To: design team
Subject: kick-off, benchtop desiccator cabinet

Our laboratory customers keep moisture-sensitive samples and reagents in round jars that hold little and hide what is inside. They need a glass cabinet with shelves and a drying agent, at room pressure, with no power supply. We plan to sell 1,000 a year.

**Contents**
- Four levels, each taking a box 220 x 280 mm and 80 mm high, loaded from the front.
- 8 kg on any shelf, 25 kg in all. A loaded shelf may sag 2 mm when pushed home, and must draw out 100 mm under load.
- Shelf heights change without tools, in steps of 20 mm or less.

**Dryness**
- The drying agent must cope with 100 complete air changes from a room at 23 °C and 50% humidity, and keep the inside below 30%. It is renewed in the customer's oven at 120 °C.
- The humidity can be read with the door shut.

**Door**
- It stays shut by itself, without a lock. One hand opens it with 20 N at most.
- It swings at least 160° so that both hands can work inside.

**Bench**
- Within 350 mm wide, 460 mm deep and 600 mm high with the door shut, everything included.
- 17 kg at most, ready for use but without samples, so that one person can place it.
- Two cabinets may be stacked, both fully loaded.

**Care**
- Wiped with detergent and 70% ethanol. Now and then the emptied cabinet is dried out at 70 °C; instruments may be taken out first.

**Making**
- Factory cost below €350.
- The maker fits out laboratories: metalwork and bench assembly, with tooled parts bought in. It has no welder, and it can cut and edge-grind glass only as plain rectangles, without holes.

The designer's answer:

**What the numbers ask for**

1. **Shelf load.** 8 kg is about 80 N, and a steel shelf adds 13 N. The worst case for the supports is every loaded shelf drawn out 100 mm, which puts nearly all the weight on the front ones.
2. **Water.** The cabinet encloses about 53.5 litres. Room air at 23 °C and 50% holds about 10.3 g/m³, so one air change brings in 0.55 g and a hundred bring 55 g.
3. **Stacking.** Two cabinets with 25 kg each weigh about 81 kg, or 200 N on each lower foot with the shelves pushed home. Drawn shelves and open doors shift weight to one front foot, so I allow 350 N there. The upper cabinet's feet stand in pockets only 1 mm deep, and a hard knock could bring its 40 kg down, so it is strapped to the wall. A 2 mm stainless lug, riveted to the back of each rear post halfway up, takes a 20 mm webbing strap whose buckle is reached from the side. Two straps with wall plates, not in the model yet, come in the box; the customer picks screws to suit the wall. With 200 N on each lug, together the cabinet's weight, prying puts 200 x 19/10 / 2 = 190 N, or 24 MPa, on each rivet and bends the lug at about 80 MPa; stainless yields at about 200 MPa.

**A glass box without drilled glass or welds**

4. **Framed panes.** A frameless box of 6 mm glass, 260 x 330 x 480 mm inside, has 11.1 kg of glass. Shelves, tray and gel bring it to 17.3 kg, over the limit before any door fittings, and screwed hinges would want holes. A welded frame needs a welder. I choose aluminium 6063 tubes, 20 x 20 mm with 1.8 mm walls, knocked onto moulded corners.
5. **Grooves in the tube.** Lips 10 mm deep form a 6.5 mm glazing groove. Bars where two panes meet have two grooves; the front posts, front cross bars and door bars have one. Two extrusion dies therefore make all nine kinds of bar.
6. **Moulded corners.** Eight body corners and four door corners make 12,000 a year. Milled blocks at perhaps €6 each would take €72 of the €350, so they are injection moulded in glass-filled PA6. Ribs measuring 16.5 mm across grip the 16.4 mm bores.
7. **Panes.** Six rectangles of 3.3 mm borosilicate weigh 5.1 kg. Soda-lime glass 4 mm thick would weigh 6.95 kg and bring the cabinet to 17.1 kg. At 3 mm it would weigh about the same as my panes but stand uneven heating less well. Acrylic can craze under ethanol.
8. **Silicone bed.** A 50 °C rise makes the frame outgrow a 475 mm pane by 0.47 mm, or 0.24 mm at each end. A 1.6 mm bed on each face takes that in shear. Setting blocks keep glass off metal until the silicone cures.

**Shelves that move up, down and out**

9. **Rails instead of pins.** On four pins 242 mm apart front to back, a 320 mm shelf drawn out 100 mm no longer reaches the rear pair, and drops. U-shaped rails 320 mm long carry it, and their upper flanges hold down its back.
10. **Hooks and slots.** Four stainless uprights have 26 slots each, 17.5 mm apart. A rail is tilted, its two hooks go up through the slots, and a 1 mm heel drops behind each slot's lower edge. The hooks are 9.6 mm wide in 10 mm slots. A rail set one pitch askew would need 0.6 mm of play and has 0.4 mm, so it won't go in.
11. **Shelf thickness.** The span between flanges is 246 mm. With 80 N in a line along the middle, 2 mm stainless sags 0.6 mm. The rail bends 0.3 mm, and its lean until the heels bear adds 0.4 mm: about 1.3 mm in all. With 1.5 mm sheet the sum is about 2.1 mm, over the limit.
12. **Drawn shelf.** At 100 mm the centre of an evenly loaded shelf is still 21 mm behind the front hooks. Each front hook carries 93 N x 221/242 / 2 = 42 N.

**A door that shuts itself against its own seal**

13. **Magnets instead of a latch.** A latch pulls at one point and adds a mechanism. Two magnetic strips, 8 x 480 mm, pull along the whole stile: 8 kPa x 3,840 mm² = 31 N.
14. **Soft foam.** A 7 x 6 mm EPDM strip is squeezed to 4 mm. At 3 kPa over 7 x 1,575 mm it pushes with 33 N, but halfway along the door, so 18 N at the handle. That leaves 13 N holding the door. Foam stiffer than about 5.2 kPa would push it open. Foam that gives less than about 1.8 kPa, being softer or having taken a set, leaves over 20 N to pull against.
15. **Hinges.** Two bought hinges have their pins 5 mm outside the right side, so the door swings 180°. Their M4 screws go into flush rivet nuts, because a 1.8 mm wall gives under three turns of thread.

**Drying and reading**

16. **Gel.** I count on silica gel taking up 10% of its mass below 30% humidity. 720 g takes 72 g, enough for 130 air changes; 500 g would manage 91. It lies 15 mm deep in a tray on the floor pane. A drawer below the floor would need a second door seal.
17. **Hygrometer.** A bought battery unit faces out through the door pane, so no cable crosses the seal. It clings by its magnet to a steel holder and slides off before the cabinet is heated.
18. **Leak paths.** Silicone seals the spigots and closed-end rivets are used inside. O-rings seal the handle's feet, and the magnetic strip covers its access holes.

**Making**

- Bars: extruded, sawn, lips mitred, drilled, anodised. Rails: extruded with the hook in the section, then milled down to two hooks.
- Corners and tray: injection moulded with draft; the corners are cored.
- Panes: cut and edge-ground. Setting blocks: silicone, extruded and cut. Pane seals: silicone, gunned in place.
- Uprights: punched and bent. Shelves, holder and wall lugs: laser cut; the holder and the lugs have one bend each.
- Handle: 8 mm stainless rod, bent, tapped and coated.
- Bought: hinges, screws, rivets, rivet nuts, O-rings, foam, magnetic strips, feet, wall straps with their plates, gel, hygrometer.

**Assembly**

1. Push four setting blocks onto each pane.
2. Build each side: rear post with corners, side bars, pane, front post with corners. Gun in the silicone and rivet on the uprights.
3. Knock the rear and cross bars into the left side; slide in the rear, floor and top panes; close with the right side and seal.
4. Rivet on the wall lugs. Fit the feet, the body's magnetic strip, rails, filled tray and shelves.
5. Screw the handle to its stile, build the door round its pane and seal it. Add foam, strip, holder and hygrometer.
6. Hold the door shut on its foam, set the rivet nuts and screw on the hinges.

**Check against the brief**

| Target | Verdict |
|---|---|
| Four levels, 220 x 280 x 80 mm | Met: 246 x 320 mm; 92 mm under the front bar at the top level, 103 mm between shelves |
| 8 kg a shelf, 2 mm sag | Met by calculation for a load spread from front to back: about 1.3 mm; a single heavy jar at the front edge to be tested |
| 25 kg in all | Met by calculation: about 140 N on the most loaded upright rivet, with every shelf drawn out 100 mm; over 8 mm² that is 17 MPa, and stainless yields in shear at about 115 MPa |
| Draw out 100 mm loaded | Met by calculation for an evenly loaded shelf, whose centre passes the front hooks only beyond 121 mm; weight gathered at the front to be tested |
| Steps of 20 mm, no tools | Met: 17.5 mm |
| 100 air changes below 30% | Gel capacity 130; leakage to be tested |
| Renewal at 120 °C | To be tested with tray and gel |
| Humidity read with door shut | Met: a 37 x 18 mm display faces out through the door pane |
| Stays shut, opens with 20 N | 13 N worked with new foam, but over 20 N if its pressure falls below 1.8 kPa; to be tested over the foam's tolerance and ageing |
| Door 160° | Met: 180° |
| 350 x 460 x 600 mm | Met: 313.5 x 426 x 525 mm |
| 17 kg | Met: 15.3 kg with gel |
| Stacked two high | Strength met by calculation: 350 N on a foot bends the 2.5 mm floor of a corner's pocket at about 17 MPa, and moist PA6-GF30 breaks at about 100 MPa; steadiness, with the upper cabinet strapped to the wall, to be tested; a lock between the cabinets is still to be worked out |
| Wiping | To be tested on foam and plastics |
| 70 °C | Below the 80 °C at which foam and strips age fast; adhesives to be tested |
| €350 | Not shown: parts, tooling and assembly must be costed before release; two bar dies, shared corners and bought hinges serve it |

**Weak spots: the first and the last must change before release, the foam stays open, and only the pane's renewal I accept**

- No stop keeps a shelf from coming right out at the front, so a need is missed. Each shelf needs a catch, freed by hand, that stops it between 100 and 121 mm of draw, before an even load's centre passes the front hooks; its hold is to be tested with 8 kg. The shelf has 0.8 mm of play on each side in its rails. What has to be worked out is how to guide it closely enough for a catch without its binding when the frame comes out narrow. The model below doesn't have the catch yet.
- The door seal depends on one soft grade of foam. If long squeezing or the 70 °C drying takes it below 1.8 kPa, the foam or the magnetic strip must change.
- Renewing a pane means cutting its silicone and driving out corners, because there are no glazing beads.
- The stacking pockets are 1 mm deep: they locate the upper cabinet but don't lock it. Loaded, it weighs about 40 kg, and a hard knock could bring it down if its wall straps are left undone. A lock that ties the two cabinets' corners together has to be worked out before release; the model has none.

design.py (build123d, millimetres) builds the pieces and their assembly, and ends with product, the parts list, where each made piece names the folder of its shop programs. Its other words: bodies: what moves as one, the first standing still; joins: how the copies of a body hold; joints: a tree, each at 0 in the pose drawn; after: joints that move first; holds_by: the pair that keeps a setting, or hand, or load; loose: taken away before the rest moves; stops: copies that meet at the end of a range; order: each copy with the way it comes from, and how far; show: about six seconds of the product at work; set: formed after fitting; comes_out: pulls right out; carries: the load of its use; yearly: how many are made in a year; spec: the ratings, loads, sizes and flows of such a product.

FILE: design.py
"""Benchtop desiccator cabinet: glazed aluminium frame, magnetic door, four shelves and a tray of silica gel."""
from math import cos, radians, sin, tan

from build123d import *


# Frame
WIDTH, HEIGHT, DEPTH = 304, 520, 375
TUBE, LIP, EDGE_R = 20, 10, 0.5
DOOR_GAP, CLEARANCE = 4, 5  # between door and body; under the frame
WALL, LIP_T = 1.8, 1.5
GLASS = 3.3
BED, EDGE_ROOM = 1.6, 2.5  # silicone on each face of a pane and round its edge
BLOCK_L, BLOCK_BACK, BLOCK_LEG, BLOCK_PLAY, BLOCK_GRIP = 30, 1.5, 4, 0.5, 0.2  # setting blocks
GROOVE = GLASS + 2 * BED
BORE = TUBE - 2 * WALL
BODY_D = DEPTH - TUBE - DOOR_GAP
SPAN_X, SPAN_Y, SPAN_Z = (size - 2 * TUBE for size in (WIDTH, BODY_D, HEIGHT))
POST_X, POST_Y, BAR_Z = ((span + TUBE) / 2 for span in (SPAN_X, SPAN_Y, SPAN_Z))  # tube axes from the middle
MID_Z = CLEARANCE + HEIGHT / 2
DOOR_Y = -POST_Y - DOOR_GAP - TUBE
DOOR_BACK = DOOR_Y + TUBE / 2
PANE_OUT = TUBE / 2 - LIP_T - GROOVE / 2  # a pane's middle, outward from the tube axes
FLOOR_Z = MID_Z - BAR_Z - PANE_OUT + GLASS / 2

# Corners and feet
DOME_R = 28.5  # rounds the door corners' outer tips
DRAFT, CORNER_WALL = 0.5, 2.5
SPIGOT, SPIGOT_L, SPIGOT_CORE = 16, 22, 13
RIB_W, RIB_PITCH, RIB_GRIP, RIB_LEAD, RIB_LEAD_ANGLE = 0.6, 8, 0.1, 4, 10  # knock-in ribs on the spigots
FOOT, FOOT_TAPER, POCKET, POCKET_D = 12.7, 12, 13.2, 1  # the top pockets take a second cabinet's feet

# Uprights, rails and shelves
UPRIGHT_Y, UPRIGHT_W, UPRIGHT_D, SHEET = 121, 18, 7, 1
TAB_W, TAB_L, UPRIGHT_END_GAP = 13, 10, 0.5  # end tabs
RIVET, RIVET_HOLE, RIVET_HEAD, RIVET_CROWN, RIVET_BULB = 3.2, 3.3, 6.7, 1.3, 4.6  # closed-end blind rivets, set with a long nose
UPRIGHT_RIVET_IN, RIVET_SLOT = 4.5, 4.3  # the lower hole is a slot, for the frame's tolerance
UPRIGHT_X = SPAN_X / 2 - SHEET
UPRIGHT_RIVET_Z = SPAN_Z / 2 + UPRIGHT_RIVET_IN
TOP_MARK = 4  # the upper tab has a clipped corner
SLOT_L, SLOT_H, SLOT_PITCH, SLOTS = 10, 3, 17.5, 26
SLOT_RISE = 4  # slots lie at the rail's top edge so that its hooks tilt in
SLOT_Z = [SLOT_RISE + (k - (SLOTS - 1) / 2) * SLOT_PITCH for k in range(SLOTS)]
TICK_W, TICK_D, TICK_UP = 1, 0.2, 5  # ticks above every third slot, long and short in turn, to set the rails level by
TICKS = {10: [z + TICK_UP for z in SLOT_Z[3::6]], 5: [z + TICK_UP for z in SLOT_Z[::6]]}  # by length
RAIL, RAIL_T, RAIL_HOLE = 8, 1.2, 3
HOOK_W = 9.6  # too close in the slots for a rail that is one pitch askew
HOOK_NECK, HOOK_LEAN, HOOK_EDGE_R = 1.8, 30, 0.3
HEEL, HEEL_GAP = 1, SHEET + 0.3  # drops behind the slot's lower edge
RAIL_Z = [MID_Z + z - SLOT_H / 2 + RAIL_T for z in SLOT_Z[3::6]]  # top faces
SHELF_W, SHELF_D, SHELF_T, SHELF_CORNER = 258, 320, 2, 5
SHELF_HOLE, SHELF_HOLES = 10, (3, 4)
SHELF_Z = [z - RAIL + RAIL_T for z in RAIL_Z]

# Tray and gel
TRAY_W, TRAY_D, TRAY_H, TRAY_T, TRAY_R, TRAY_RIM, TRAY_DRAFT = 247, 297, 30, 2.4, 10, 2, 10
SPRUE_RECESS, SPRUE_RECESS_D = 12, 0.5  # under the tray
GEL_H, GRAIN, GRAIN_H = 15, 10, 1

# Wall lugs, halfway up the rear posts
LUG_W, LUG_OUT, LUG_H, LUG_T, LUG_R = 20, 16, 40, 2, 3
LUG_SLOT, LUG_SLOT_W, LUG_SLOT_OUT = 26, 4, 10  # for 20 mm webbing
LUG_RIVETS = (-13, 13)

# Door fittings
HINGE_H, LEAF_W, LEAF_T, LEAF_R, KNUCKLE, KNUCKLE_GAP, PIN = 40, 20, 5, 4, 9, 0.2, 4
HINGE_X, HINGE_Y, HINGE_Z = WIDTH / 2 + LEAF_T, DOOR_BACK + DOOR_GAP / 2, 143
HINGE_SCREW_Y, HINGE_SCREW_Z = (DOOR_GAP + TUBE) / 2, 14
HINGE_SCREWS = [a * HINGE_Z + b * HINGE_SCREW_Z for a in (-1, 1) for b in (-1, 1)]
NUT_HOLE, NUT_HEAD, NUT_COLLAR, NUT_COLLAR_T, NUT_L, NUT_THREAD, NUT_NECK = 6, 7, 8.1, 1.2, 8, 4.5, 4.7  # blind rivet nuts M4, as set
HANDLE_ROD, HANDLE_PITCH, HANDLE_OUT, HANDLE_R = 8, 96, 31, 10
HANDLE_THREAD, HANDLE_HOLE, ACCESS_HOLE = 10, 3.4, 5.8  # M3 screws inside the stile, under the magnetic strip
RING, CORD, RING_SEAT, RING_SEAT_D = 3.5, 1, 5.6, 0.8  # O-rings in the handle's feet seal the screw holes
FITTING_IN = LIP / 2  # the middle of the door frame's face, from the stile's axis
GASKET_W, GASKET_T, GASKET_IN, GASKET_R = 7, 6, 1, 25  # corner curves
MAGNET_W, MAGNET_T = 8, DOOR_GAP / 2  # the two strips meet and stop the door

# Hygrometer
METER_W, METER_H, METER_D, METER_X, METER_Z = 55, 39, 11, 91, 460
BEZEL, DISPLAY, DISPLAY_AT, DISPLAY_T = (44, 26), (37, 18), (-3, 4), 1
KEY, KEY_X, KEY_PITCH = (5, 5.5), 22.5, 7
METER_R, METER_BACK_R = 2, 1.6
METER_MAGNET, METER_MAGNET_T = 15, 3  # in the case's back
HOLDER_W, HOLDER_T, HOLDER_R = 25, 1.5, 2
HOLDER_PITCH, HOLDER_HOLE, HOLDER_END = 13, 3.4, 5.5  # its rivets in the door's top bar
HOLDER_RIVET_Y = MID_Z + BAR_Z - FITTING_IN - METER_Z


def profile_section(grooves):
    """Square tube with a glazing groove along its -y face, and with a second one along its -x face."""
    with BuildSketch() as section:
        Rectangle(TUBE, TUBE)
        with Locations((TUBE / 2, -TUBE / 2), (TUBE / 2, -TUBE / 2 + LIP_T + GROOVE)):
            Rectangle(LIP, LIP_T, align=Align.MIN)
        if grooves == 2:
            mirror(about=Plane((0, 0, 0), z_dir=(1, -1, 0)))
        Rectangle(BORE, BORE, mode=Mode.SUBTRACT)
        fillet(section.vertices(), EDGE_R)
    return section.sketch


def profile(length, grooves, holes=()):
    """A length of frame profile with square tube ends; holes: (place, outward normal, diameter, countersink)."""
    with BuildPart() as bar:
        extrude(profile_section(grooves), length / 2, both=True)
        with BuildSketch(*(Plane.XZ, Plane.YZ)[:grooves]):  # mitres of the lips
            with Locations((TUBE / 2 + LIP, length / 2), (TUBE / 2 + LIP, -length / 2)):
                RegularPolygon(LIP, 4)
        extrude(amount=TUBE, both=True, mode=Mode.SUBTRACT)
        for at, normal, d, sink in holes:
            with Locations(Plane(at, z_dir=normal)):
                if sink:
                    CounterSinkHole(d / 2, sink / 2, WALL + EDGE_R, 90)
                else:
                    Hole(d / 2, WALL + EDGE_R)
    return bar.part


SIDE_BAR_HOLES = [((TUBE / 2, TUBE / 2 - UPRIGHT_RIVET_IN, z), (1, 0, 0), RIVET_HOLE, None) for z in (-UPRIGHT_Y, UPRIGHT_Y)]
REAR_POST_HOLES = [((0, -TUBE / 2, z), (0, -1, 0), RIVET_HOLE, None) for z in LUG_RIVETS]
HINGE_POST_HOLES = [((0, -TUBE / 2, z), (0, -1, 0), NUT_HOLE, NUT_HEAD) for z in HINGE_SCREWS]
HINGE_STILE_HOLES = [((-TUBE / 2, 0, z), (-1, 0, 0), NUT_HOLE, NUT_HEAD) for z in HINGE_SCREWS]
HANDLE_STILE_HOLES = [((FITTING_IN, side * TUBE / 2, s * HANDLE_PITCH / 2), (0, side, 0), d, None)
                      for side, d in ((-1, HANDLE_HOLE), (1, ACCESS_HOLE)) for s in (-1, 1)]
TOP_BAR_HOLES = [((FITTING_IN, TUBE / 2, METER_X + s * HOLDER_PITCH / 2), (0, 1, 0), RIVET_HOLE, None) for s in (-1, 1)]


def make_rear_post():
    return profile(SPAN_Z, 2, REAR_POST_HOLES)


def make_rear_bar():
    return profile(SPAN_X, 2)


def make_side_bar():
    return profile(SPAN_Y, 2, SIDE_BAR_HOLES)


def make_front_post():
    return profile(SPAN_Z, 1)


def make_hinge_post():
    return profile(SPAN_Z, 1, HINGE_POST_HOLES)


def make_cross_bar():
    return profile(SPAN_X, 1)


def make_top_bar():
    return profile(SPAN_X, 1, TOP_BAR_HOLES)


def make_hinge_stile():
    return profile(SPAN_Z, 1, HINGE_STILE_HOLES)


def make_handle_stile():
    return profile(SPAN_Z, 1, HANDLE_STILE_HOLES)


def spigot():
    """Stands on a corner block's +z face. The parallel crests of its ribs grip the tube's bore and hold the tube square."""
    with BuildPart() as crests:
        with BuildSketch(Plane.XY.offset(TUBE / 2)):
            Rectangle(BORE + RIB_GRIP, BORE + RIB_GRIP)
        extrude(amount=SPIGOT_L - RIB_LEAD)
        extrude(crests.faces().sort_by(Axis.Z)[-1], RIB_LEAD, taper=RIB_LEAD_ANGLE)
    with BuildPart() as ribs:
        for turn in (0, 90):
            with BuildSketch(Plane.XY.offset(TUBE / 2).rotated((0, 0, turn))):
                with GridLocations(RIB_PITCH, 0, 2, 1):
                    Rectangle(RIB_W, TUBE)
            extrude(amount=SPIGOT_L, taper=DRAFT)
        add(crests.part, mode=Mode.INTERSECT)
    with BuildPart() as plug:
        with BuildSketch(Plane.XY.offset(TUBE / 2)):
            RectangleRounded(SPIGOT, SPIGOT, 2)
        extrude(amount=SPIGOT_L, taper=DRAFT)
        add(ribs.part)
    return plug.part


def spigot_core(into_block):
    with BuildPart() as core:
        with BuildSketch(Plane.XY.offset(TUBE / 2 + SPIGOT_L)):
            RectangleRounded(SPIGOT_CORE, SPIGOT_CORE, 1)
        extrude(amount=-SPIGOT_L - into_block, taper=DRAFT)
        fillet(core.edges().group_by(Axis.Z)[0], EDGE_R)
    return core.part


def corner_block(free_faces):
    """The cube of a corner, with draft on the faces that carry no spigot."""
    with BuildPart() as block:
        Box(TUBE, TUBE, TUBE)
        faces = [f for f in block.faces() if f.normal_at() in map(Vector, free_faces)]
        draft(faces, Plane.XY.offset(TUBE / 2), -DRAFT)
    return block.part


TO_X, TO_Y = Rot(0, 90, 0), Rot(-90, 0, 0)


def make_body_corner():
    with BuildPart() as corner:
        add(corner_block([(-1, 0, 0), (0, -1, 0)]))
        with Locations(Location(), TO_X, TO_Y):
            add(spigot())
        add(spigot_core(TUBE - POCKET_D - CORNER_WALL), mode=Mode.SUBTRACT)
        with Locations(TO_X, TO_Y):
            add(spigot_core(CORNER_WALL / 2), mode=Mode.SUBTRACT)
        with BuildSketch(Plane.XY.offset(-TUBE / 2)):
            RectangleRounded(POCKET, POCKET, 1)
        extrude(amount=POCKET_D, taper=3, mode=Mode.SUBTRACT)
    return corner.part


def make_door_corner():
    dome_centre = Location((TUBE / 2, TUBE / 2, TUBE / 2))
    with BuildPart() as hollow:
        add(spigot_core(TUBE - CORNER_WALL))
        with Locations(dome_centre):
            Sphere(DOME_R - CORNER_WALL, mode=Mode.INTERSECT)
        add(spigot_core(1))
    with BuildPart() as corner:
        add(corner_block([(-1, 0, 0), (0, -1, 0), (0, 1, 0)]))
        with Locations(dome_centre):
            Sphere(DOME_R, mode=Mode.INTERSECT)
        with Locations(Location(), TO_X):
            add(spigot())
        add(hollow.part, mode=Mode.SUBTRACT)
        add(TO_X * spigot_core(CORNER_WALL / 2), mode=Mode.SUBTRACT)
    return corner.part


def pane(span_a, span_b):
    with BuildPart() as glass:
        Box(span_a - 2 * EDGE_ROOM, span_b - 2 * EDGE_ROOM, GLASS)
    return glass.part


def make_side_pane():
    return pane(SPAN_Y, SPAN_Z)


def make_end_pane():
    return pane(SPAN_X, SPAN_Z)


def make_deck_pane():
    return pane(SPAN_X, SPAN_Y)


def block_section():
    """A U that grips the pane's edge and slides freely in the groove; it keeps the glass off the metal until the silicone has cured."""
    with BuildSketch() as section:
        with Locations((-BLOCK_BACK, 0)):
            Rectangle(BLOCK_BACK + BLOCK_LEG, GROOVE - BLOCK_PLAY, align=(Align.MIN, Align.CENTER))
        fillet(section.vertices(), EDGE_R)
        Rectangle(BLOCK_LEG, GLASS - BLOCK_GRIP, align=(Align.MIN, Align.CENTER), mode=Mode.SUBTRACT)
    return section.sketch


def make_setting_block():
    with BuildPart() as block:
        extrude(block_section(), BLOCK_L / 2, both=True)
    return block.part


def block_places(span_a, span_b):
    """The middle of each of a pane's four edges."""
    return [Rot(0, 0, 90 * k) * Pos(EDGE_ROOM - span / 2, 0, 0) * Rot(90, 0, 0) for k, span in enumerate((span_a, span_b) * 2)]


def seal(span_a, span_b):
    """Silicone gunned into the grooves from both sides once the frame is shut: one ring, unbroken over blocks and mitres."""
    with BuildPart() as bed:
        Box(span_a, span_b, GROOVE)
        fillet(bed.edges().filter_by(Axis.Z, reverse=True), EDGE_R)
        Box(span_a - 2 * LIP, span_b - 2 * LIP, GROOVE, mode=Mode.SUBTRACT)
        add(pane(span_a, span_b), mode=Mode.SUBTRACT)
        with Locations(block_places(span_a, span_b)):
            Box(2 * BLOCK_LEG, GROOVE, BLOCK_L, mode=Mode.SUBTRACT)
    return bed.part


def make_side_seal():
    return seal(SPAN_Y, SPAN_Z)


def make_end_seal():
    return seal(SPAN_X, SPAN_Z)


def make_deck_seal():
    return seal(SPAN_X, SPAN_Y)


def make_upright():
    """Slotted channel; its end tabs are riveted to the side bars."""
    with BuildPart() as upright:
        with BuildSketch() as section:
            Rectangle(UPRIGHT_D, UPRIGHT_W, align=(Align.MIN, Align.CENTER))
            fillet(section.vertices().group_by(Axis.X)[0], 2 * SHEET)
            with Locations((SHEET, 0)):
                RectangleRounded(2 * UPRIGHT_D, UPRIGHT_W - 2 * SHEET, SHEET, align=(Align.MIN, Align.CENTER), mode=Mode.SUBTRACT)
        extrude(amount=SPAN_Z / 2 - UPRIGHT_END_GAP, both=True)
        Box(SHEET, TAB_W, SPAN_Z + 2 * TAB_L, align=(Align.MIN, Align.CENTER, Align.CENTER))
        chamfer(upright.edges().group_by(Axis.Z)[-1].sort_by(Axis.Y)[0], TOP_MARK)
        with BuildSketch(Plane.YZ):
            with Locations([(0, z) for z in SLOT_Z]):
                Rectangle(SLOT_L, SLOT_H)
            with Locations((0, UPRIGHT_RIVET_Z)):
                Circle(RIVET_HOLE / 2)
            with Locations((0, -UPRIGHT_RIVET_Z)):
                SlotOverall(RIVET_SLOT, RIVET_HOLE, rotation=90)
        extrude(amount=SHEET, mode=Mode.SUBTRACT)
        with BuildSketch(Plane.YZ):
            for length, heights in TICKS.items():
                with Locations([(0, z) for z in heights]):
                    Rectangle(length, TICK_W)
        extrude(amount=TICK_D, mode=Mode.SUBTRACT)
    return upright.part


def rail_section():
    """A U, open to -x. Its top flange runs on into the hook: a tab above the slot, and a heel below it that must be lifted out."""
    lean, top, bottom = tan(radians(HOOK_LEAN)), HOOK_W / 2 + EDGE_R, -RAIL_T - HEEL
    back = HOOK_NECK + RAIL_T / cos(radians(HOOK_LEAN))
    with BuildSketch() as section:
        Rectangle(RAIL, RAIL, align=Align.MAX)
        with Locations((-RAIL_T, -RAIL_T)):
            Rectangle(RAIL, RAIL - 2 * RAIL_T, align=Align.MAX, mode=Mode.SUBTRACT)
        fillet([v for v in section.vertices() if v.X < 0 or v.Y < 0], EDGE_R)
        Polygon((0, 0), (0, -RAIL_T), (HEEL_GAP, -RAIL_T), (HEEL_GAP, bottom), (back + bottom * lean, bottom),
                (back + top * lean, top), (HOOK_NECK + top * lean, top), (HOOK_NECK, 0), align=None)
        fillet([v for v in section.vertices() if v.X > 0], HOOK_EDGE_R)
    return section.sketch


def make_rail():
    with BuildPart() as rail:
        extrude(Plane.XZ * rail_section(), SHELF_D / 2, both=True)
        with BuildSketch(Plane.YZ):
            Rectangle(SHELF_D, 2 * RAIL)
            with Locations((-UPRIGHT_Y, 0), (UPRIGHT_Y, 0)):
                Circle(HOOK_W / 2, mode=Mode.SUBTRACT)
                Rectangle(HOOK_W, RAIL, align=(Align.CENTER, Align.MAX), mode=Mode.SUBTRACT)
        extrude(amount=RAIL, mode=Mode.SUBTRACT)
        with Locations(Plane.YZ):
            with Locations((-UPRIGHT_Y, -RAIL / 2), (UPRIGHT_Y, -RAIL / 2)):
                Hole(RAIL_HOLE / 2, RAIL_T)
    return rail.part


def shelf_holes():
    across, along = SHELF_HOLES
    return GridLocations(SHELF_W / (across + 1), SHELF_D / (along + 1), across, along)


def make_shelf():
    with BuildPart() as shelf:
        with BuildSketch() as plate:
            Rectangle(SHELF_W, SHELF_D)
            chamfer(plate.vertices(), SHELF_CORNER)
            with shelf_holes():
                Circle(SHELF_HOLE / 2, mode=Mode.SUBTRACT)
        extrude(amount=SHELF_T)
    return shelf.part


def basin(inset, bottom, top):
    """The tray's tapered form between two heights, inset from its rim's edge."""
    inset += (TRAY_H - top) * tan(radians(TRAY_DRAFT))
    with BuildPart() as form:
        with BuildSketch(Plane.XY.offset(top)):
            RectangleRounded(TRAY_W - 2 * inset, TRAY_D - 2 * inset, TRAY_R + TRAY_RIM + TRAY_T - inset)
        extrude(amount=bottom - top, taper=TRAY_DRAFT)
        fillet(form.edges().group_by(Axis.Z)[0], 2 * TRAY_T - bottom)
    return form.part


def make_tray():
    with BuildPart() as tray:
        add(basin(TRAY_RIM, 0, TRAY_H))
        with BuildSketch(Plane.XY.offset(TRAY_H)):
            RectangleRounded(TRAY_W, TRAY_D, TRAY_R + TRAY_RIM + TRAY_T)
        extrude(amount=-TRAY_T, taper=TRAY_DRAFT)
        fillet(tray.faces().filter_by(Plane.XY).sort_by(Axis.Z)[1].inner_wires()[0].edges(), TRAY_T / 3)
        add(basin(TRAY_RIM + TRAY_T, TRAY_T, TRAY_H), mode=Mode.SUBTRACT)
        Cylinder(SPRUE_RECESS / 2, 2 * SPRUE_RECESS_D, mode=Mode.SUBTRACT)
    return tray.part


def make_gel():
    with BuildPart() as gel:
        add(basin(TRAY_RIM + TRAY_T, TRAY_T, TRAY_T + GEL_H + GRAIN_H))
        for plane, size in ((Plane.XZ, TRAY_W), (Plane.YZ, TRAY_D)):
            with BuildSketch(plane):
                with Locations((0, TRAY_T + GEL_H + GRAIN_H)):
                    with GridLocations(GRAIN, 0, size // GRAIN - 1, 1):
                        Trapezoid(GRAIN - 1, GRAIN_H, 14, rotation=180, align=(Align.CENTER, Align.MIN))
            extrude(amount=TRAY_D, both=True, mode=Mode.SUBTRACT)
    return gel.part


def make_handle():
    half = HANDLE_PITCH / 2
    with BuildPart() as handle:
        with BuildLine(Plane.YZ):
            FilletPolyline((0, -half), (-HANDLE_OUT, -half), (-HANDLE_OUT, half), (0, half), radius=HANDLE_R)
        with BuildSketch(Plane.XZ):
            with Locations((0, -half)):
                Circle(HANDLE_ROD / 2)
        sweep()
        with Locations([Plane((0, 0, z), z_dir=(0, 1, 0)) for z in (-half, half)]):
            CounterBoreHole(3 / 2, RING_SEAT / 2, RING_SEAT_D, HANDLE_THREAD)  # M3
            Hole(2.5 / 2, HANDLE_THREAD + 2)
    return handle.part


def make_holder():
    """Hangs from the door's top bar; the hygrometer stands on its ledge and clings to it."""
    bottom, top = -METER_H / 2 - HOLDER_T, HOLDER_RIVET_Y + HOLDER_END
    with BuildPart() as holder:
        with BuildSketch(Plane.YZ) as section:
            with Locations((bottom, -HOLDER_T)):
                Rectangle(top - bottom, METER_D + HOLDER_T, align=Align.MIN)
            fillet(section.vertices().group_by(Axis.X)[0].sort_by(Axis.Y)[0], 2 * HOLDER_T)
            with Locations((-METER_H / 2, 0)):
                RectangleRounded(2 * (top - bottom), 2 * METER_D, HOLDER_T, align=Align.MIN, mode=Mode.SUBTRACT)
        extrude(amount=HOLDER_W / 2, both=True)
        fillet(holder.edges().filter_by(Axis.Z).group_by(Axis.Y)[-1] + holder.edges().filter_by(Axis.Y).group_by(Axis.Z)[-1], HOLDER_R)
        with Locations((-HOLDER_PITCH / 2, HOLDER_RIVET_Y), (HOLDER_PITCH / 2, HOLDER_RIVET_Y)):
            Hole(HOLDER_HOLE / 2)
    return holder.part


def make_wall_lug():
    """An angle on a rear post's back; a strap through its slot holds the cabinet to the wall."""
    with BuildPart() as lug:
        with BuildSketch() as section:
            Rectangle(LUG_W, LUG_OUT, align=(Align.CENTER, Align.MIN))
            fillet(section.vertices().group_by(Axis.Y)[0].sort_by(Axis.X)[-1], 2 * LUG_T)
            with Locations((LUG_W / 2 - LUG_T, LUG_T)):
                RectangleRounded(2 * LUG_W, 2 * LUG_OUT, LUG_T, align=(Align.MAX, Align.MIN), mode=Mode.SUBTRACT)
        extrude(amount=LUG_H / 2, both=True)
        fillet(lug.edges().filter_by(Axis.X).group_by(Axis.Y)[-1] + lug.edges().filter_by(Axis.Y).group_by(Axis.X)[0], LUG_R)
        with BuildSketch(Plane.YZ):
            with Locations((LUG_SLOT_OUT, 0)):
                SlotOverall(LUG_SLOT, LUG_SLOT_W, rotation=90)
        extrude(amount=LUG_W, mode=Mode.SUBTRACT)
        with Locations([Plane((0, LUG_T, z), z_dir=(0, 1, 0)) for z in LUG_RIVETS]):
            Hole(RIVET_HOLE / 2, 2 * LUG_T)
    return lug.part


def make_meter_case():
    """Its back lies on z = 0, its face looks along +z."""
    with BuildPart() as case:
        Box(METER_W, METER_H, METER_D, align=(Align.CENTER, Align.CENTER, Align.MIN))
        fillet(case.edges().filter_by(Axis.Z), METER_R)
        fillet(case.edges().group_by(Axis.Z)[0], METER_BACK_R)
        with BuildSketch(Plane.XY.offset(METER_D)):
            with Locations(DISPLAY_AT):
                Rectangle(*BEZEL)
            with Locations(key_places()):
                RectangleRounded(*KEY, 1)
        extrude(amount=-DISPLAY_T, mode=Mode.SUBTRACT)
        add(make_meter_magnet(), mode=Mode.SUBTRACT)
    return case.part


def make_meter_magnet():
    with BuildPart() as disc:
        Cylinder(METER_MAGNET / 2, METER_MAGNET_T, align=(Align.CENTER, Align.CENTER, Align.MIN))
    return disc.part


def key_places():
    return [(KEY_X, DISPLAY_AT[1] + s * KEY_PITCH / 2) for s in (-1, 1)]


def make_meter_bezel():
    with BuildPart() as bezel:
        with BuildSketch():
            Rectangle(*BEZEL)
            Rectangle(*DISPLAY, mode=Mode.SUBTRACT)
        extrude(amount=1.5 * DISPLAY_T)
    return bezel.part


def make_meter_display():
    with BuildPart() as display:
        with BuildSketch():
            Rectangle(*DISPLAY)
        extrude(amount=DISPLAY_T)
    return display.part


def make_meter_key():
    with BuildPart() as key:
        with BuildSketch():
            RectangleRounded(*KEY, 1)
        extrude(amount=2 * DISPLAY_T)
    return key.part


def make_hinge_leaf():
    """Two of the four knuckles; the other leaf is the same, turned over."""
    pitch = HINGE_H / 4
    with BuildPart() as leaf:
        with Locations((0, (KNUCKLE + KNUCKLE_GAP) / 2, 0)):
            Box(LEAF_T, LEAF_W - (KNUCKLE + KNUCKLE_GAP) / 2, HINGE_H, align=(Align.MAX, Align.MIN, Align.CENTER))
        fillet(leaf.edges().filter_by(Axis.X).group_by(Axis.Y)[-1], LEAF_R)
        fillet([e for e in leaf.faces().sort_by(Axis.X)[-1].edges() if e.center().Y > KNUCKLE], 1)
        with BuildSketch(Plane.XY.offset(-1.5 * pitch), Plane.XY.offset(0.5 * pitch)):
            Circle(KNUCKLE / 2)
            Rectangle(LEAF_T, KNUCKLE * 0.75, align=(Align.MAX, Align.MIN))
            Circle(PIN / 2, mode=Mode.SUBTRACT)
        extrude(amount=(pitch - KNUCKLE_GAP / 4) / 2, both=True)
        with Locations((0, HINGE_SCREW_Y, -HINGE_SCREW_Z), (0, HINGE_SCREW_Y, HINGE_SCREW_Z)):
            with Locations(Plane.YZ):
                CounterSinkHole(4.5 / 2, 9 / 2, LEAF_T, 90)  # ISO 10642 M4
    return leaf.part


def make_hinge_pin():
    with BuildPart() as pin:
        Cylinder(PIN / 2 - 0.03, HINGE_H)
    return pin.part


def make_gasket():
    """One plain foam strip at its free height, laid round the door; its ends are pressed together and bonded."""
    with BuildPart() as gasket:
        with BuildSketch():
            RectangleRounded(WIDTH - 2 * GASKET_IN, HEIGHT - 2 * GASKET_IN, GASKET_R)
            offset(amount=-GASKET_W, mode=Mode.SUBTRACT)
        extrude(amount=GASKET_T)
    return gasket.part


def make_magnet_strip():
    with BuildPart() as strip:
        Box(MAGNET_W, MAGNET_T, SPAN_Z)
    return strip.part


def make_foot():
    with BuildPart() as foot:
        with BuildSketch():
            RectangleRounded(FOOT, FOOT, 2)
        extrude(amount=-CLEARANCE - POCKET_D, taper=FOOT_TAPER)
    return foot.part


def screw(outline, key, depth):
    """A bought screw, from its half outline and the socket in its head."""
    with BuildPart() as part:
        with BuildSketch(Plane.XZ):
            Polygon(*outline, align=None)
        revolve()
        with BuildSketch(part.faces().sort_by(Axis.Z)[-1]):
            RegularPolygon(key / 2, 6, major_radius=False)
        extrude(amount=-depth, mode=Mode.SUBTRACT)
    return part.part


def make_rivet_nut():
    """Set in a tube's wall: its head flush in the countersink, its neck folded to a collar behind."""
    with BuildPart() as nut:
        Cylinder(NUT_HOLE / 2, NUT_L, align=(Align.CENTER, Align.CENTER, Align.MAX))
        Cone(NUT_HOLE / 2, NUT_HEAD / 2, (NUT_HEAD - NUT_HOLE) / 2, align=(Align.CENTER, Align.CENTER, Align.MAX))
        with Locations((0, 0, -WALL)):
            Cylinder(NUT_COLLAR / 2, NUT_COLLAR_T, align=(Align.CENTER, Align.CENTER, Align.MAX))
        CounterBoreHole(4 / 2, NUT_NECK / 2, NUT_L - NUT_THREAD)
    return nut.part


def make_hinge_screw():  # ISO 10642 M4 x 16, set with thread locker
    return screw([(0, -16), (2, -16), (2, -2.48), (4.48, 0), (0, 0)], 2.5, 1.5)


def make_handle_screw():  # ISO 4762 M3 x 8, set with thread locker
    return screw([(0, -8), (1.5, -8), (1.5, 0), (2.75, 0), (2.75, 3), (0, 3)], 2.5, 1.3)


def make_handle_seal():  # O-ring 3.5 x 1
    with BuildPart() as ring:
        Torus((RING + CORD) / 2, CORD / 2)
    return ring.part


def blind_rivet(sheet):  # body and mandrel stub as one
    """Set through a sheet and a tube wall, with the sheet's face on z = 0."""
    grip = sheet + WALL
    with BuildPart() as rivet:
        Cylinder(RIVET_HEAD / 2, RIVET_CROWN, align=(Align.CENTER, Align.CENTER, Align.MIN))
        chamfer(rivet.edges().sort_by(Axis.Z)[-1], RIVET_CROWN * 0.7)
        Cylinder(RIVET / 2, grip, align=(Align.CENTER, Align.CENTER, Align.MAX))
        with Locations((0, 0, -grip)):
            Cone(RIVET / 2, RIVET_BULB / 2, RIVET + 1, align=(Align.CENTER, Align.CENTER, Align.MAX))
    return rivet.part


def make_upright_rivet():
    return blind_rivet(SHEET)


def make_holder_rivet():
    return blind_rivet(HOLDER_T)


def make_wall_rivet():
    return blind_rivet(LUG_T)


def placed(at, x_dir, y_dir):
    """A place, measured from the middle of the body, with a piece's x and y axes."""
    return Plane(Vector(at) + (0, 0, MID_Z), x_dir, Vector(x_dir).cross(Vector(y_dir))).location


EX, EY, EZ = Vector(1, 0, 0), Vector(0, 1, 0), Vector(0, 0, 1)
SIDES = (-1, 1)
SIDE_WINDOWS = [placed((s * (POST_X + PANE_OUT), 0, 0), EY, EZ) for s in SIDES]  # left, right
END_WINDOWS = [placed((0, y, 0), EX, EZ) for y in (POST_Y + PANE_OUT, DOOR_Y - PANE_OUT)]  # rear, door
DECK_WINDOWS = [placed((0, 0, s * (BAR_Z + PANE_OUT)), EX, EY) for s in SIDES]  # floor, top
WINDOWS = [(window, spans) for windows, spans in ((SIDE_WINDOWS, (SPAN_Y, SPAN_Z)), (END_WINDOWS, (SPAN_X, SPAN_Z)), (DECK_WINDOWS, (SPAN_X, SPAN_Y)))
           for window in windows]
CORNERS = [(x, y, z) for x in SIDES for y in SIDES for z in SIDES]
METER = Plane((METER_X, DOOR_BACK, METER_Z), EX, -EY).location
METER_FACE = METER * Pos(0, 0, METER_D - DISPLAY_T)
HINGES = [Pos(HINGE_X, HINGE_Y, MID_Z + s * HINGE_Z) for s in SIDES]
HANDLE_X = -POST_X + FITTING_IN
MAGNET_X = -(SPAN_X + MAGNET_W) / 2

if __name__ == "__main__":
    rear_post, rear_bar, side_bar, cross_bar = make_rear_post(), make_rear_bar(), make_side_bar(), make_cross_bar()
    body_corner, door_corner, foot = make_body_corner(), make_door_corner(), make_foot()
    side_pane, end_pane, deck_pane = make_side_pane(), make_end_pane(), make_deck_pane()
    side_seal, end_seal, deck_seal, block = make_side_seal(), make_end_seal(), make_deck_seal(), make_setting_block()
    upright, rail, shelf, key = make_upright(), make_rail(), make_shelf(), make_meter_key()
    leaf, pin, rivet_nut, magnet = make_hinge_leaf(), make_hinge_pin(), make_rivet_nut(), make_magnet_strip()
    hinge_screw, handle_screw, handle_seal = make_hinge_screw(), make_handle_screw(), make_handle_seal()
    upright_rivet, holder_rivet = make_upright_rivet(), make_holder_rivet()
    wall_lug, wall_rivet = make_wall_lug(), make_wall_rivet()
    assembly = Compound(children=[
        *[placed((x * POST_X, POST_Y, 0), -x * EX, -EY) * rear_post for x in SIDES],  # Rear post
        *[placed((0, POST_Y, z * BAR_Z), -z * EZ, -EY) * rear_bar for z in SIDES],  # Rear bar
        *[placed((x * POST_X, 0, z * BAR_Z), -x * EX, -z * EZ) * side_bar for x in SIDES for z in SIDES],  # Side bar
        placed((-POST_X, -POST_Y, 0), EY, EX) * make_front_post(),  # Front post-1
        placed((POST_X, -POST_Y, 0), EY, -EX) * make_hinge_post(),  # Hinge post-1
        *[placed((0, -POST_Y, z * BAR_Z), EY, -z * EZ) * cross_bar for z in SIDES],  # Cross bar
        placed((0, DOOR_Y, -BAR_Z), EZ, EY) * cross_bar,  # Cross bar-3
        placed((0, DOOR_Y, BAR_Z), -EZ, EY) * make_top_bar(),  # Top bar-1
        placed((POST_X, DOOR_Y, 0), -EX, EY) * make_hinge_stile(),  # Hinge stile-1
        placed((-POST_X, DOOR_Y, 0), EX, EY) * make_handle_stile(),  # Handle stile-1
        *[placed((x * POST_X, y * POST_Y, z * BAR_Z), *(-x * EX, -y * EY)[::-x * y * z]) * body_corner for x, y, z in CORNERS],  # Body corner
        *[placed((x * POST_X, DOOR_Y, z * BAR_Z), -x * EX if x == z else -z * EZ, EY) * door_corner for x in SIDES for z in SIDES],  # Door corner
        *[Pos(x * POST_X, y * POST_Y, CLEARANCE + POCKET_D) * foot for x in SIDES for y in SIDES],  # Foot
        *[window * side_pane for window in SIDE_WINDOWS],  # Side pane
        *[window * end_pane for window in END_WINDOWS],  # End pane
        *[window * deck_pane for window in DECK_WINDOWS],  # Deck pane
        *[window * place * block for window, spans in WINDOWS for place in block_places(*spans)],  # Setting block
        *[window * side_seal for window in SIDE_WINDOWS],  # Side seal
        *[window * end_seal for window in END_WINDOWS],  # End seal
        *[window * deck_seal for window in DECK_WINDOWS],  # Deck seal
        *[placed((x * UPRIGHT_X, y * UPRIGHT_Y, 0), x * EX, x * EY) * upright for x in SIDES for y in SIDES],  # Upright
        *[placed((x * UPRIGHT_X, y * UPRIGHT_Y, z * UPRIGHT_RIVET_Z), EY, -x * EZ) * upright_rivet for x, y, z in CORNERS],  # Upright rivet
        *[placed((x * UPRIGHT_X, 0, z - MID_Z), x * EX, x * EY) * rail for z in RAIL_Z for x in SIDES],  # Rail
        *[placed((x * POST_X, POST_Y + TUBE / 2, 0), x * EX, EY) * wall_lug for x in SIDES],  # Wall lug
        *[placed((x * POST_X, POST_Y + TUBE / 2 + LUG_T, z), EZ, EX) * wall_rivet for x in SIDES for z in LUG_RIVETS],  # Wall rivet
        *[Pos(0, 0, z) * shelf for z in SHELF_Z],  # Shelf
        Pos(0, 0, FLOOR_Z) * make_tray(),  # Tray-1
        Pos(0, 0, FLOOR_Z) * make_gel(),  # Silica gel-1
        *[hinge * leaf for hinge in HINGES],  # Hinge body leaf
        *[hinge * Rot(180, 0, 0) * leaf for hinge in HINGES],  # Hinge door leaf
        *[hinge * pin for hinge in HINGES],  # Hinge pin
        *[placed((HINGE_X, HINGE_Y + y * HINGE_SCREW_Y, z), EY, EZ) * hinge_screw for y in SIDES for z in HINGE_SCREWS],  # Hinge screw
        *[placed((WIDTH / 2, HINGE_Y + y * HINGE_SCREW_Y, z), EY, EZ) * rivet_nut for y in SIDES for z in HINGE_SCREWS],  # Rivet nut
        Pos(HANDLE_X, DOOR_Y - TUBE / 2, MID_Z) * make_handle(),  # Handle-1
        *[placed((HANDLE_X, DOOR_Y - BORE / 2, z * HANDLE_PITCH / 2), EZ, EX) * handle_screw for z in SIDES],  # Handle screw
        *[placed((HANDLE_X, DOOR_Y - (TUBE + RING_SEAT_D) / 2, z * HANDLE_PITCH / 2), EZ, EX) * handle_seal for z in SIDES],  # Handle seal
        placed((0, DOOR_BACK, 0), EX, -EZ) * make_gasket(),  # Door gasket-1
        Pos(MAGNET_X, DOOR_BACK + MAGNET_T / 2, MID_Z) * magnet,  # Door magnet-1
        Pos(MAGNET_X, DOOR_BACK + DOOR_GAP - MAGNET_T / 2, MID_Z) * magnet,  # Body magnet-1
        METER * make_holder(),  # Holder-1
        *[METER * Pos(s * HOLDER_PITCH / 2, HOLDER_RIVET_Y, -HOLDER_T) * Rot(180, 0, 0) * holder_rivet for s in SIDES],  # Holder rivet
        METER * make_meter_magnet(),  # Hygrometer magnet-1
        METER * make_meter_case(),  # Hygrometer case-1
        METER_FACE * Pos(*DISPLAY_AT) * make_meter_bezel(),  # Hygrometer bezel-1
        METER_FACE * Pos(*DISPLAY_AT) * make_meter_display(),  # Hygrometer display-1
        *[METER_FACE * Pos(*at) * key for at in key_places()],  # Hygrometer key
    ])


def copies(name, *numbers):
    return [f"{name}-{n}" for n in numbers]


def made(material, finish, *names):
    return {name: {"folder": name.lower().replace(" ", "_"), "material": material, "finish": finish} for name in names}


def put(names, way, travel=30):
    return {"put": names, "from": list(way), "travel": travel}


GLAZING = {  # each window, in the order of WINDOWS: its pane, its seal, and the profiles round it
    "left": ("Side pane-1", "Side seal-1", ["Front post-1", "Rear post-1", *copies("Side bar", 1, 2)]),
    "right": ("Side pane-2", "Side seal-2", ["Hinge post-1", "Rear post-2", *copies("Side bar", 3, 4)]),
    "rear": ("End pane-1", "End seal-1", [*copies("Rear post", 1, 2), *copies("Rear bar", 1, 2)]),
    "front": ("End pane-2", "End seal-2", ["Handle stile-1", "Hinge stile-1", "Cross bar-3", "Top bar-1"]),
    "floor": ("Deck pane-1", "Deck seal-1", ["Cross bar-1", "Rear bar-1", *copies("Side bar", 1, 3)]),
    "top": ("Deck pane-2", "Deck seal-2", ["Cross bar-2", "Rear bar-2", *copies("Side bar", 2, 4)]),
}
BLOCKS = {name: {f"Setting block-{4 * k + n}": -Plane(window * place).x_dir for n, place in enumerate(block_places(*spans), 1)}
          for k, (name, (window, spans)) in enumerate(zip(GLAZING, WINDOWS))}  # with the way that each comes from


def glazing(name):
    """A pane with its setting blocks pushed on."""
    return {"group": f"{name} pane", "steps": [{"put": [GLAZING[name][0]]}] + [put([block], way) for block, way in BLOCKS[name].items()]}


def sealing(name):
    return {"put": [GLAZING[name][1]], "in_place": "poured"}


def cornered(name, post, corners, before=()):
    return {"group": name, "steps": [{"put": [post]}, *before, put(corners[:1], -EZ), put(corners[1:], EZ)]}


def side_frame(name, k, front_post, inward):
    corners = copies("Body corner", *range(4 * k + 1, 4 * k + 5))
    pair = (2 * k + 1, 2 * k + 2)
    return {"group": f"{name} side", "steps": [
        {"put": [f"Rear post-{k + 1}"]}, put(corners[2:3], -EZ), put(corners[3:], EZ),
        put(copies("Side bar", *pair), -EY),
        glazing(name), put([f"@{name} pane"], -EY, BODY_D),
        cornered(f"{name} post", front_post, corners[:2]), put([f"@{name} post"], -EY), sealing(name),
        put(copies("Upright", *pair), inward), put(copies("Upright rivet", *range(4 * k + 1, 4 * k + 5)), inward)]}


def hooking(rail, x, z):
    """The tabs go up through the slots with the rail tilted; it is then set upright, and its heels drop behind."""
    tilt, pivot, heel_out = 18, (5, -0.5), (-1.4, 0.3)
    slant = radians(tilt + HOOK_LEAN)
    moves = [heel_out, (-RAIL * sin(slant), -RAIL * cos(slant)), (-TUBE, 0)]
    return {"put": [rail], "turn": {"at": [x * (UPRIGHT_X + pivot[0]), 0, z + pivot[1]], "axis": [0, x, 0], "angle": tilt},
            "path": [[x * out, 0, up] for out, up in moves] + [[0, -BODY_D, 0]]}


SPIGOTS = [  # each corner with the tubes that it is knocked into
    *[(f"Body corner-{n}", bar) for n, (x, y, z) in enumerate(CORNERS, 1) for bar in (
        f"Side bar-{x + 2 + (z > 0)}",
        f"{'Rear' if y > 0 else 'Cross'} bar-{1 + (z > 0)}",
        f"Rear post-{1 + (x > 0)}" if y > 0 else f"{'Hinge' if x > 0 else 'Front'} post-1")],
    *[(f"Door corner-{n}", bar) for n in (1, 2, 3, 4)
      for bar in ("Cross bar-3" if n % 2 else "Top bar-1", f"{'Hinge' if n > 2 else 'Handle'} stile-1")]]
DOOR_FRAME = [*GLAZING["front"][2], *copies("Door corner", 1, 2, 3, 4)]
PROFILES = ("Rear post", "Rear bar", "Side bar", "Front post", "Hinge post", "Cross bar", "Top bar", "Hinge stile", "Handle stile")
HINGE = {"bought": "polyamide hinge 40 x 40, black, stainless pin", "material": "PA6-GF30", "finish": "black plastic"}
BLIND_RIVET = {"material": "stainless steel 304", "finish": "stainless steel", "set": True}
HYGROMETER = {"bought": "digital hygrometer 55 x 39 with a magnet in its back", "material": "ABS"}
METER_PARTS = ["Hygrometer magnet-1", "Hygrometer case-1", "Hygrometer bezel-1", "Hygrometer display-1", *copies("Hygrometer key", 1, 2)]
SHELF_BACK = POST_Y + TUBE / 2 - 2 * LIP_T - GROOVE - SHELF_D / 2  # to the rear posts' inner lips
SHELF_OUT, METER_OFF, TRAY_LIFT = SHELF_D + TUBE, (METER_W + HOLDER_W) / 2 + 5, 2 * TUBE
OPEN = {"door": 110}
SHELF_GRIP = [0, 8 - SHELF_D / 2, SHELF_Z[1] + SHELF_T]
TRAY_GRIP = [0, TRAY_RIM + TRAY_T - TRAY_D / 2, FLOOR_Z + TRAY_H - 2 * TRAY_T]
METER_GRIP = [METER_X - METER_W / 2 + 6, DOOR_BACK - 2, METER_Z - METER_H / 2]
DOOR_GRIP = [HANDLE_X, DOOR_Y - TUBE / 2 - HANDLE_OUT, MID_Z]
DOOR_CATCH = ["Door magnet-1", "Body magnet-1", ["Door gasket-1", "Front post-1"]]

product = {
    "name": "Glass desiccator cabinet",
    "yearly": 1000,
    "pieces": {
        **made("aluminium 6063-T6", "anodised aluminium", *PROFILES, "Rail"),
        **made("PA6-GF30", "black plastic", "Body corner", "Door corner"),
        **made("borosilicate glass 3.3", "clear", "Side pane", "End pane", "Deck pane"),
        **made("silicone", "black rubber", "Side seal", "End seal", "Deck seal", "Setting block"),
        **made("stainless steel 304", "stainless steel", "Upright", "Shelf", "Wall lug"),
        **made("stainless steel 430", "stainless steel", "Holder"),
        **made("stainless steel 304", "black paint", "Handle"),
        **made("PBT-GF30", "#a9a69c plastic", "Tray"),
        "Silica gel": {"bought": "orange indicating silica gel, 720 g", "material": "silica gel", "finish": "#b4501e plastic", "grams": 720},
        "Foot": {"bought": "self-adhesive rubber foot 12.7 x 12.7 x 6", "material": "rubber PU", "finish": "black rubber"},
        # The gasket is cellular EPDM rubber, and the magnets are ferrite bonded in rubber
        "Door gasket": {"bought": "self-adhesive strip 7 x 6 of soft semi-closed-cell EPDM foam, 3 kPa at a third's squeeze", "material": "foam",
                        "finish": "black rubber", "grams": 9},
        "Door magnet": {"bought": "self-adhesive magnetic strip 8 x 2, type A, 8 kPa", "material": "ferrite magnet", "finish": "#2a2624 plastic", "grams": 28},
        "Body magnet": {"bought": "self-adhesive magnetic strip 8 x 2, type B, 8 kPa", "material": "ferrite magnet", "finish": "#2a2624 plastic", "grams": 28},
        "Hinge body leaf": HINGE,
        "Hinge door leaf": HINGE,
        "Hinge pin": {**HINGE, "material": "stainless steel 304", "finish": "stainless steel"},
        "Hinge screw": {"bought": "ISO10642 M4x16", "finish": "blackened steel"},
        "Rivet nut": {"bought": "blind rivet nut M4, small countersunk head, sheet 0.5-3, steel", "material": "zinc steel", "finish": "zinc steel",
                      "grams": 1.1, "set": True, "threads": [{"male": False, "d": 4, "pitch": 0.7, "from": [0, 0, NUT_THREAD - NUT_L], "to": [0, 0, -NUT_L]}]},
        "Handle screw": {"bought": "ISO4762 M3x8"},
        "Handle seal": {"bought": "ORING 3.5x1", "material": "rubber EPDM"},
        "Upright rivet": {**BLIND_RIVET, "bought": "closed-end blind rivet 3.2 x 8, dome, stainless, grip 1.5 to 3"},
        "Holder rivet": {**BLIND_RIVET, "bought": "closed-end blind rivet 3.2 x 10, dome, stainless, grip 3 to 5"},
        "Wall rivet": {**BLIND_RIVET, "bought": "closed-end blind rivet 3.2 x 10, dome, stainless, grip 3 to 5"},
        "Hygrometer magnet": {**HYGROMETER, "material": "ferrite magnet", "finish": "#2a2624 plastic"},
        "Hygrometer case": {**HYGROMETER, "finish": "#bdbab0 plastic", "grams": 22},
        "Hygrometer bezel": {**HYGROMETER, "finish": "black plastic"},
        "Hygrometer display": {**HYGROMETER, "finish": "#9fb0b2 plastic"},
        "Hygrometer key": {**HYGROMETER, "finish": "black plastic"},
    },
    "bodies": {
        "frame": [],
        "door": [*DOOR_FRAME, "End pane-2", "End seal-2", *BLOCKS["front"], *copies("Hinge door leaf", 1, 2), *copies("Hinge screw", 1, 2, 3, 4),
                 *copies("Rivet nut", 1, 2, 3, 4), "Handle-1", *copies("Handle screw", 1, 2), *copies("Handle seal", 1, 2),
                 "Door gasket-1", "Door magnet-1", "Holder-1", *copies("Holder rivet", 1, 2)],
        **{f"shelf {n}": [f"Shelf-{n}"] for n in (1, 2, 3, 4)},
        "tray": ["Tray-1", "Silica gel-1"],
        "hygrometer": METER_PARTS,
    },
    "joins": [
        # Silicone on the spigots seals the tubes' ends. To renew a pane, its seal is cut and the corners are driven out again
        *[[corner, bar, how] for corner, bar in SPIGOTS for how in ("press", "glue")],
        *[[ring, piece, "glue"] for name, (glass, ring, bars) in GLAZING.items() for piece in (glass, *bars, *BLOCKS[name])],
        *[[f"Foot-{n}", f"Body corner-{2 * n - 1}", "glue"] for n in (1, 2, 3, 4)],
        *[["Door gasket-1", bar, "glue"] for bar in DOOR_FRAME],
        *[[f"Rivet nut-{n}", "Hinge stile-1" if n < 5 else "Hinge post-1", "stake"] for n in range(1, 9)],
        *[[f"Upright rivet-{n}", piece, "stake"] for n, (x, y, z) in enumerate(CORNERS, 1)
          for piece in (f"Side bar-{x + 2 + (z > 0)}", f"Upright-{x + 2 + (y > 0)}")],
        *[[rivet, piece, "stake"] for rivet in copies("Holder rivet", 1, 2) for piece in ("Top bar-1", "Holder-1")],
        *[[f"Wall rivet-{n}", piece, "stake"] for n in (1, 2, 3, 4) for piece in (f"Rear post-{(n + 1) // 2}", f"Wall lug-{(n + 1) // 2}")],
        ["Door magnet-1", "Handle stile-1", "glue"], ["Body magnet-1", "Front post-1", "glue"],
        # The rails hang on their hooks, and are lifted and tilted out by hand
        *[[f"Rail-{n}", upright, "rests"] for n in range(1, 9) for upright in copies("Upright", *((1, 2) if n % 2 else (3, 4)))],
        ["Silica gel-1", "Tray-1", "rests"],
        ["Hygrometer bezel-1", "Hygrometer case-1", "glue"], ["Hygrometer display-1", "Hygrometer case-1", "glue"],
    ],
    "joints": [
        {"name": "door", "type": "hinge", "on": "frame", "moves": "door", "at": [HINGE_X, HINGE_Y, MID_Z], "axis": [0, 0, 1], "range": [0, 180],
         "holds_by": ["Door magnet-1", "Body magnet-1"]},
        *[{"name": f"shelf {n}", "type": "slide", "on": "frame", "moves": f"shelf {n}", "at": [0, 0, z], "axis": [0, -1, 0],
           "range": [-SHELF_BACK, SHELF_OUT], "comes_out": True, "after": OPEN} for n, z in enumerate(SHELF_Z, 1)],
        # Once lifted, the tray is drawn out over the sill
        {"name": "tray", "type": "slide", "on": "frame", "moves": "tray", "at": [0, 0, FLOOR_Z], "axis": [0, 0, 1], "range": [0, TRAY_LIFT], "loose": True, "after": OPEN},
        {"name": "hygrometer", "type": "slide", "on": "door", "moves": "hygrometer", "at": [METER_X, DOOR_BACK, METER_Z], "axis": [-1, 0, 0],
         "range": [0, METER_OFF], "loose": True, "after": OPEN},
    ],
    "stops": [
        {"joint": "door", "at": 0, "between": ["Door magnet-1", "Body magnet-1"]},
        {"joint": "door", "at": 180, "between": ["Hinge door leaf-1", "Hinge body leaf-1"]},
        *[{"joint": f"shelf {n}", "at": -SHELF_BACK, "between": [f"Shelf-{n}", "Rear post-1"]} for n in (1, 2, 3, 4)],
    ],
    "order": [
        side_frame("left", 0, "Front post-1", EX), {"put": ["@left side"]},
        put([*copies("Rear bar", 1, 2), *copies("Cross bar", 1, 2)], EX),
        *[step for name in ("rear", "floor", "top") for step in (glazing(name), put([f"@{name} pane"], EX, WIDTH))],
        side_frame("right", 1, "Hinge post-1", -EX), put(["@right side"], EX),
        sealing("rear"), sealing("floor"), sealing("top"),
        put(copies("Wall lug", 1, 2), EY), put(copies("Wall rivet", 1, 2, 3, 4), EY),
        put(copies("Foot", 1, 2, 3, 4), -EZ), put(["Body magnet-1"], -EY),
        *[hooking(f"Rail-{2 * k + 1 + (x > 0)}", x, z) for k, z in enumerate(RAIL_Z) for x in SIDES],
        {"group": "filled tray", "steps": [{"put": ["Tray-1"]}, put(["Silica gel-1"], EZ)]},
        {"put": ["@filled tray"], "path": [[0, 0, TUBE], [0, -BODY_D, 0]]},
        put(copies("Shelf", 1, 2, 3, 4), -EY, BODY_D),
        {"group": "door", "steps": [
            {"put": ["Hinge stile-1"]}, put(["Door corner-3"], -EZ), put(["Door corner-4"], EZ), put(["Cross bar-3", "Top bar-1"], -EX),
            glazing("front"), put(["@front pane"], -EX, WIDTH),
            cornered("handle side", "Handle stile-1", copies("Door corner", 1, 2), [
                {"group": "handle", "steps": [{"put": ["Handle-1"]}, put(copies("Handle seal", 1, 2), EY)]},
                put(["@handle"], -EY), put(copies("Handle screw", 1, 2), EY)]),
            put(["@handle side"], -EX), sealing("front"),
            put(["Door gasket-1", "Door magnet-1", "Holder-1"], EY), put(copies("Holder rivet", 1, 2), EY),
            {"put": METER_PARTS, "path": [[-METER_OFF, 0, 0], [0, 30, 0]]}]},
        put(["@door"], -EY), put(copies("Rivet nut", *range(1, 9)), EX),
        *[put([f"Hinge body leaf-{n}", f"Hinge door leaf-{n}", f"Hinge pin-{n}"], EX) for n in (1, 2)],
        put(copies("Hinge screw", *range(1, 9)), EX),
    ],
    "show": [{"move": {"door": 150}, "seconds": 1.8}, {"move": {"shelf 1": 150, "shelf 3": 90}, "seconds": 1.2},
             {"move": {"shelf 1": 0, "shelf 3": 0}, "seconds": 1.2}, {"move": {"door": 0}, "seconds": 1.8}],
    "carries": [{"on": [f"Shelf-{n}"], "newtons": 100} for n in (1, 2, 3)],
    "spec": {
        "size": [WIDTH + LEAF_T + KNUCKLE / 2, DEPTH + HANDLE_OUT + HANDLE_ROD / 2 + LUG_OUT, HEIGHT + CLEARANCE], "grams": 15300,
        "wetted": copies("Shelf", 1, 2, 3, 4), "meets": ["water", "ethanol"], "range_c": [-20, 150],
        "acts": [
            {"act": "door open", "joint": "door", "from": 0, "to": 110, "grip": "Handle-1", "at": DOOR_GRIP, "hold": "Front post-1", "by": DOOR_CATCH,
             "curve": [[0, 0], [0.02, 13], [0.2, 6], [0.4, 5], [1, 0.6], [3, 0.3], [110, 0.3]], "source": "worked"},
            {"act": "shelf drawer out", "joint": "shelf 2", "from": 0, "to": 150, "grip": "Shelf-2", "at": SHELF_GRIP, "hold": "Front post-1",
             "by": ["weight"], "curve": [[0, 0], [0.5, 5], [3, 4], [150, 4]], "source": "worked"},
            {"act": "shelf drawer in", "joint": "shelf 2", "from": 150, "to": 0, "grip": "Shelf-2", "at": SHELF_GRIP, "hold": "Front post-1",
             "by": ["weight"], "curve": [[150, 0], [149.5, 5], [147, 4], [0, 4]], "source": "worked"},
            {"act": "lift the tray", "joint": "tray", "from": 0, "to": TUBE, "grip": "Tray-1", "at": TRAY_GRIP,
             "hold": "Front post-1", "by": ["weight"], "curve": [[0, 0], [0.5, 10.5], [TUBE, 10.5]], "source": "worked"},
            {"act": "slide the hygrometer off", "joint": "hygrometer", "from": 0, "to": METER_OFF, "grip": "Hygrometer case-1",
             "at": METER_GRIP, "hold": "Hinge stile-1", "by": ["Hygrometer magnet-1", "weight"],
             "curve": [[0, 0], [0.5, 0.8], [12, 1.2], [25, 0.1], [METER_OFF, 0.1]], "source": "worked"},
            {"act": "door close", "joint": "door", "from": 110, "to": 0, "grip": "Handle-1", "at": DOOR_GRIP, "hold": "Front post-1", "by": DOOR_CATCH,
             "curve": [[110, 0.3], [3, 0.5], [1, -0.1], [0.4, -4.5], [0.2, -5.5], [0, -12.5]], "source": "worked"},
        ],
    },
}
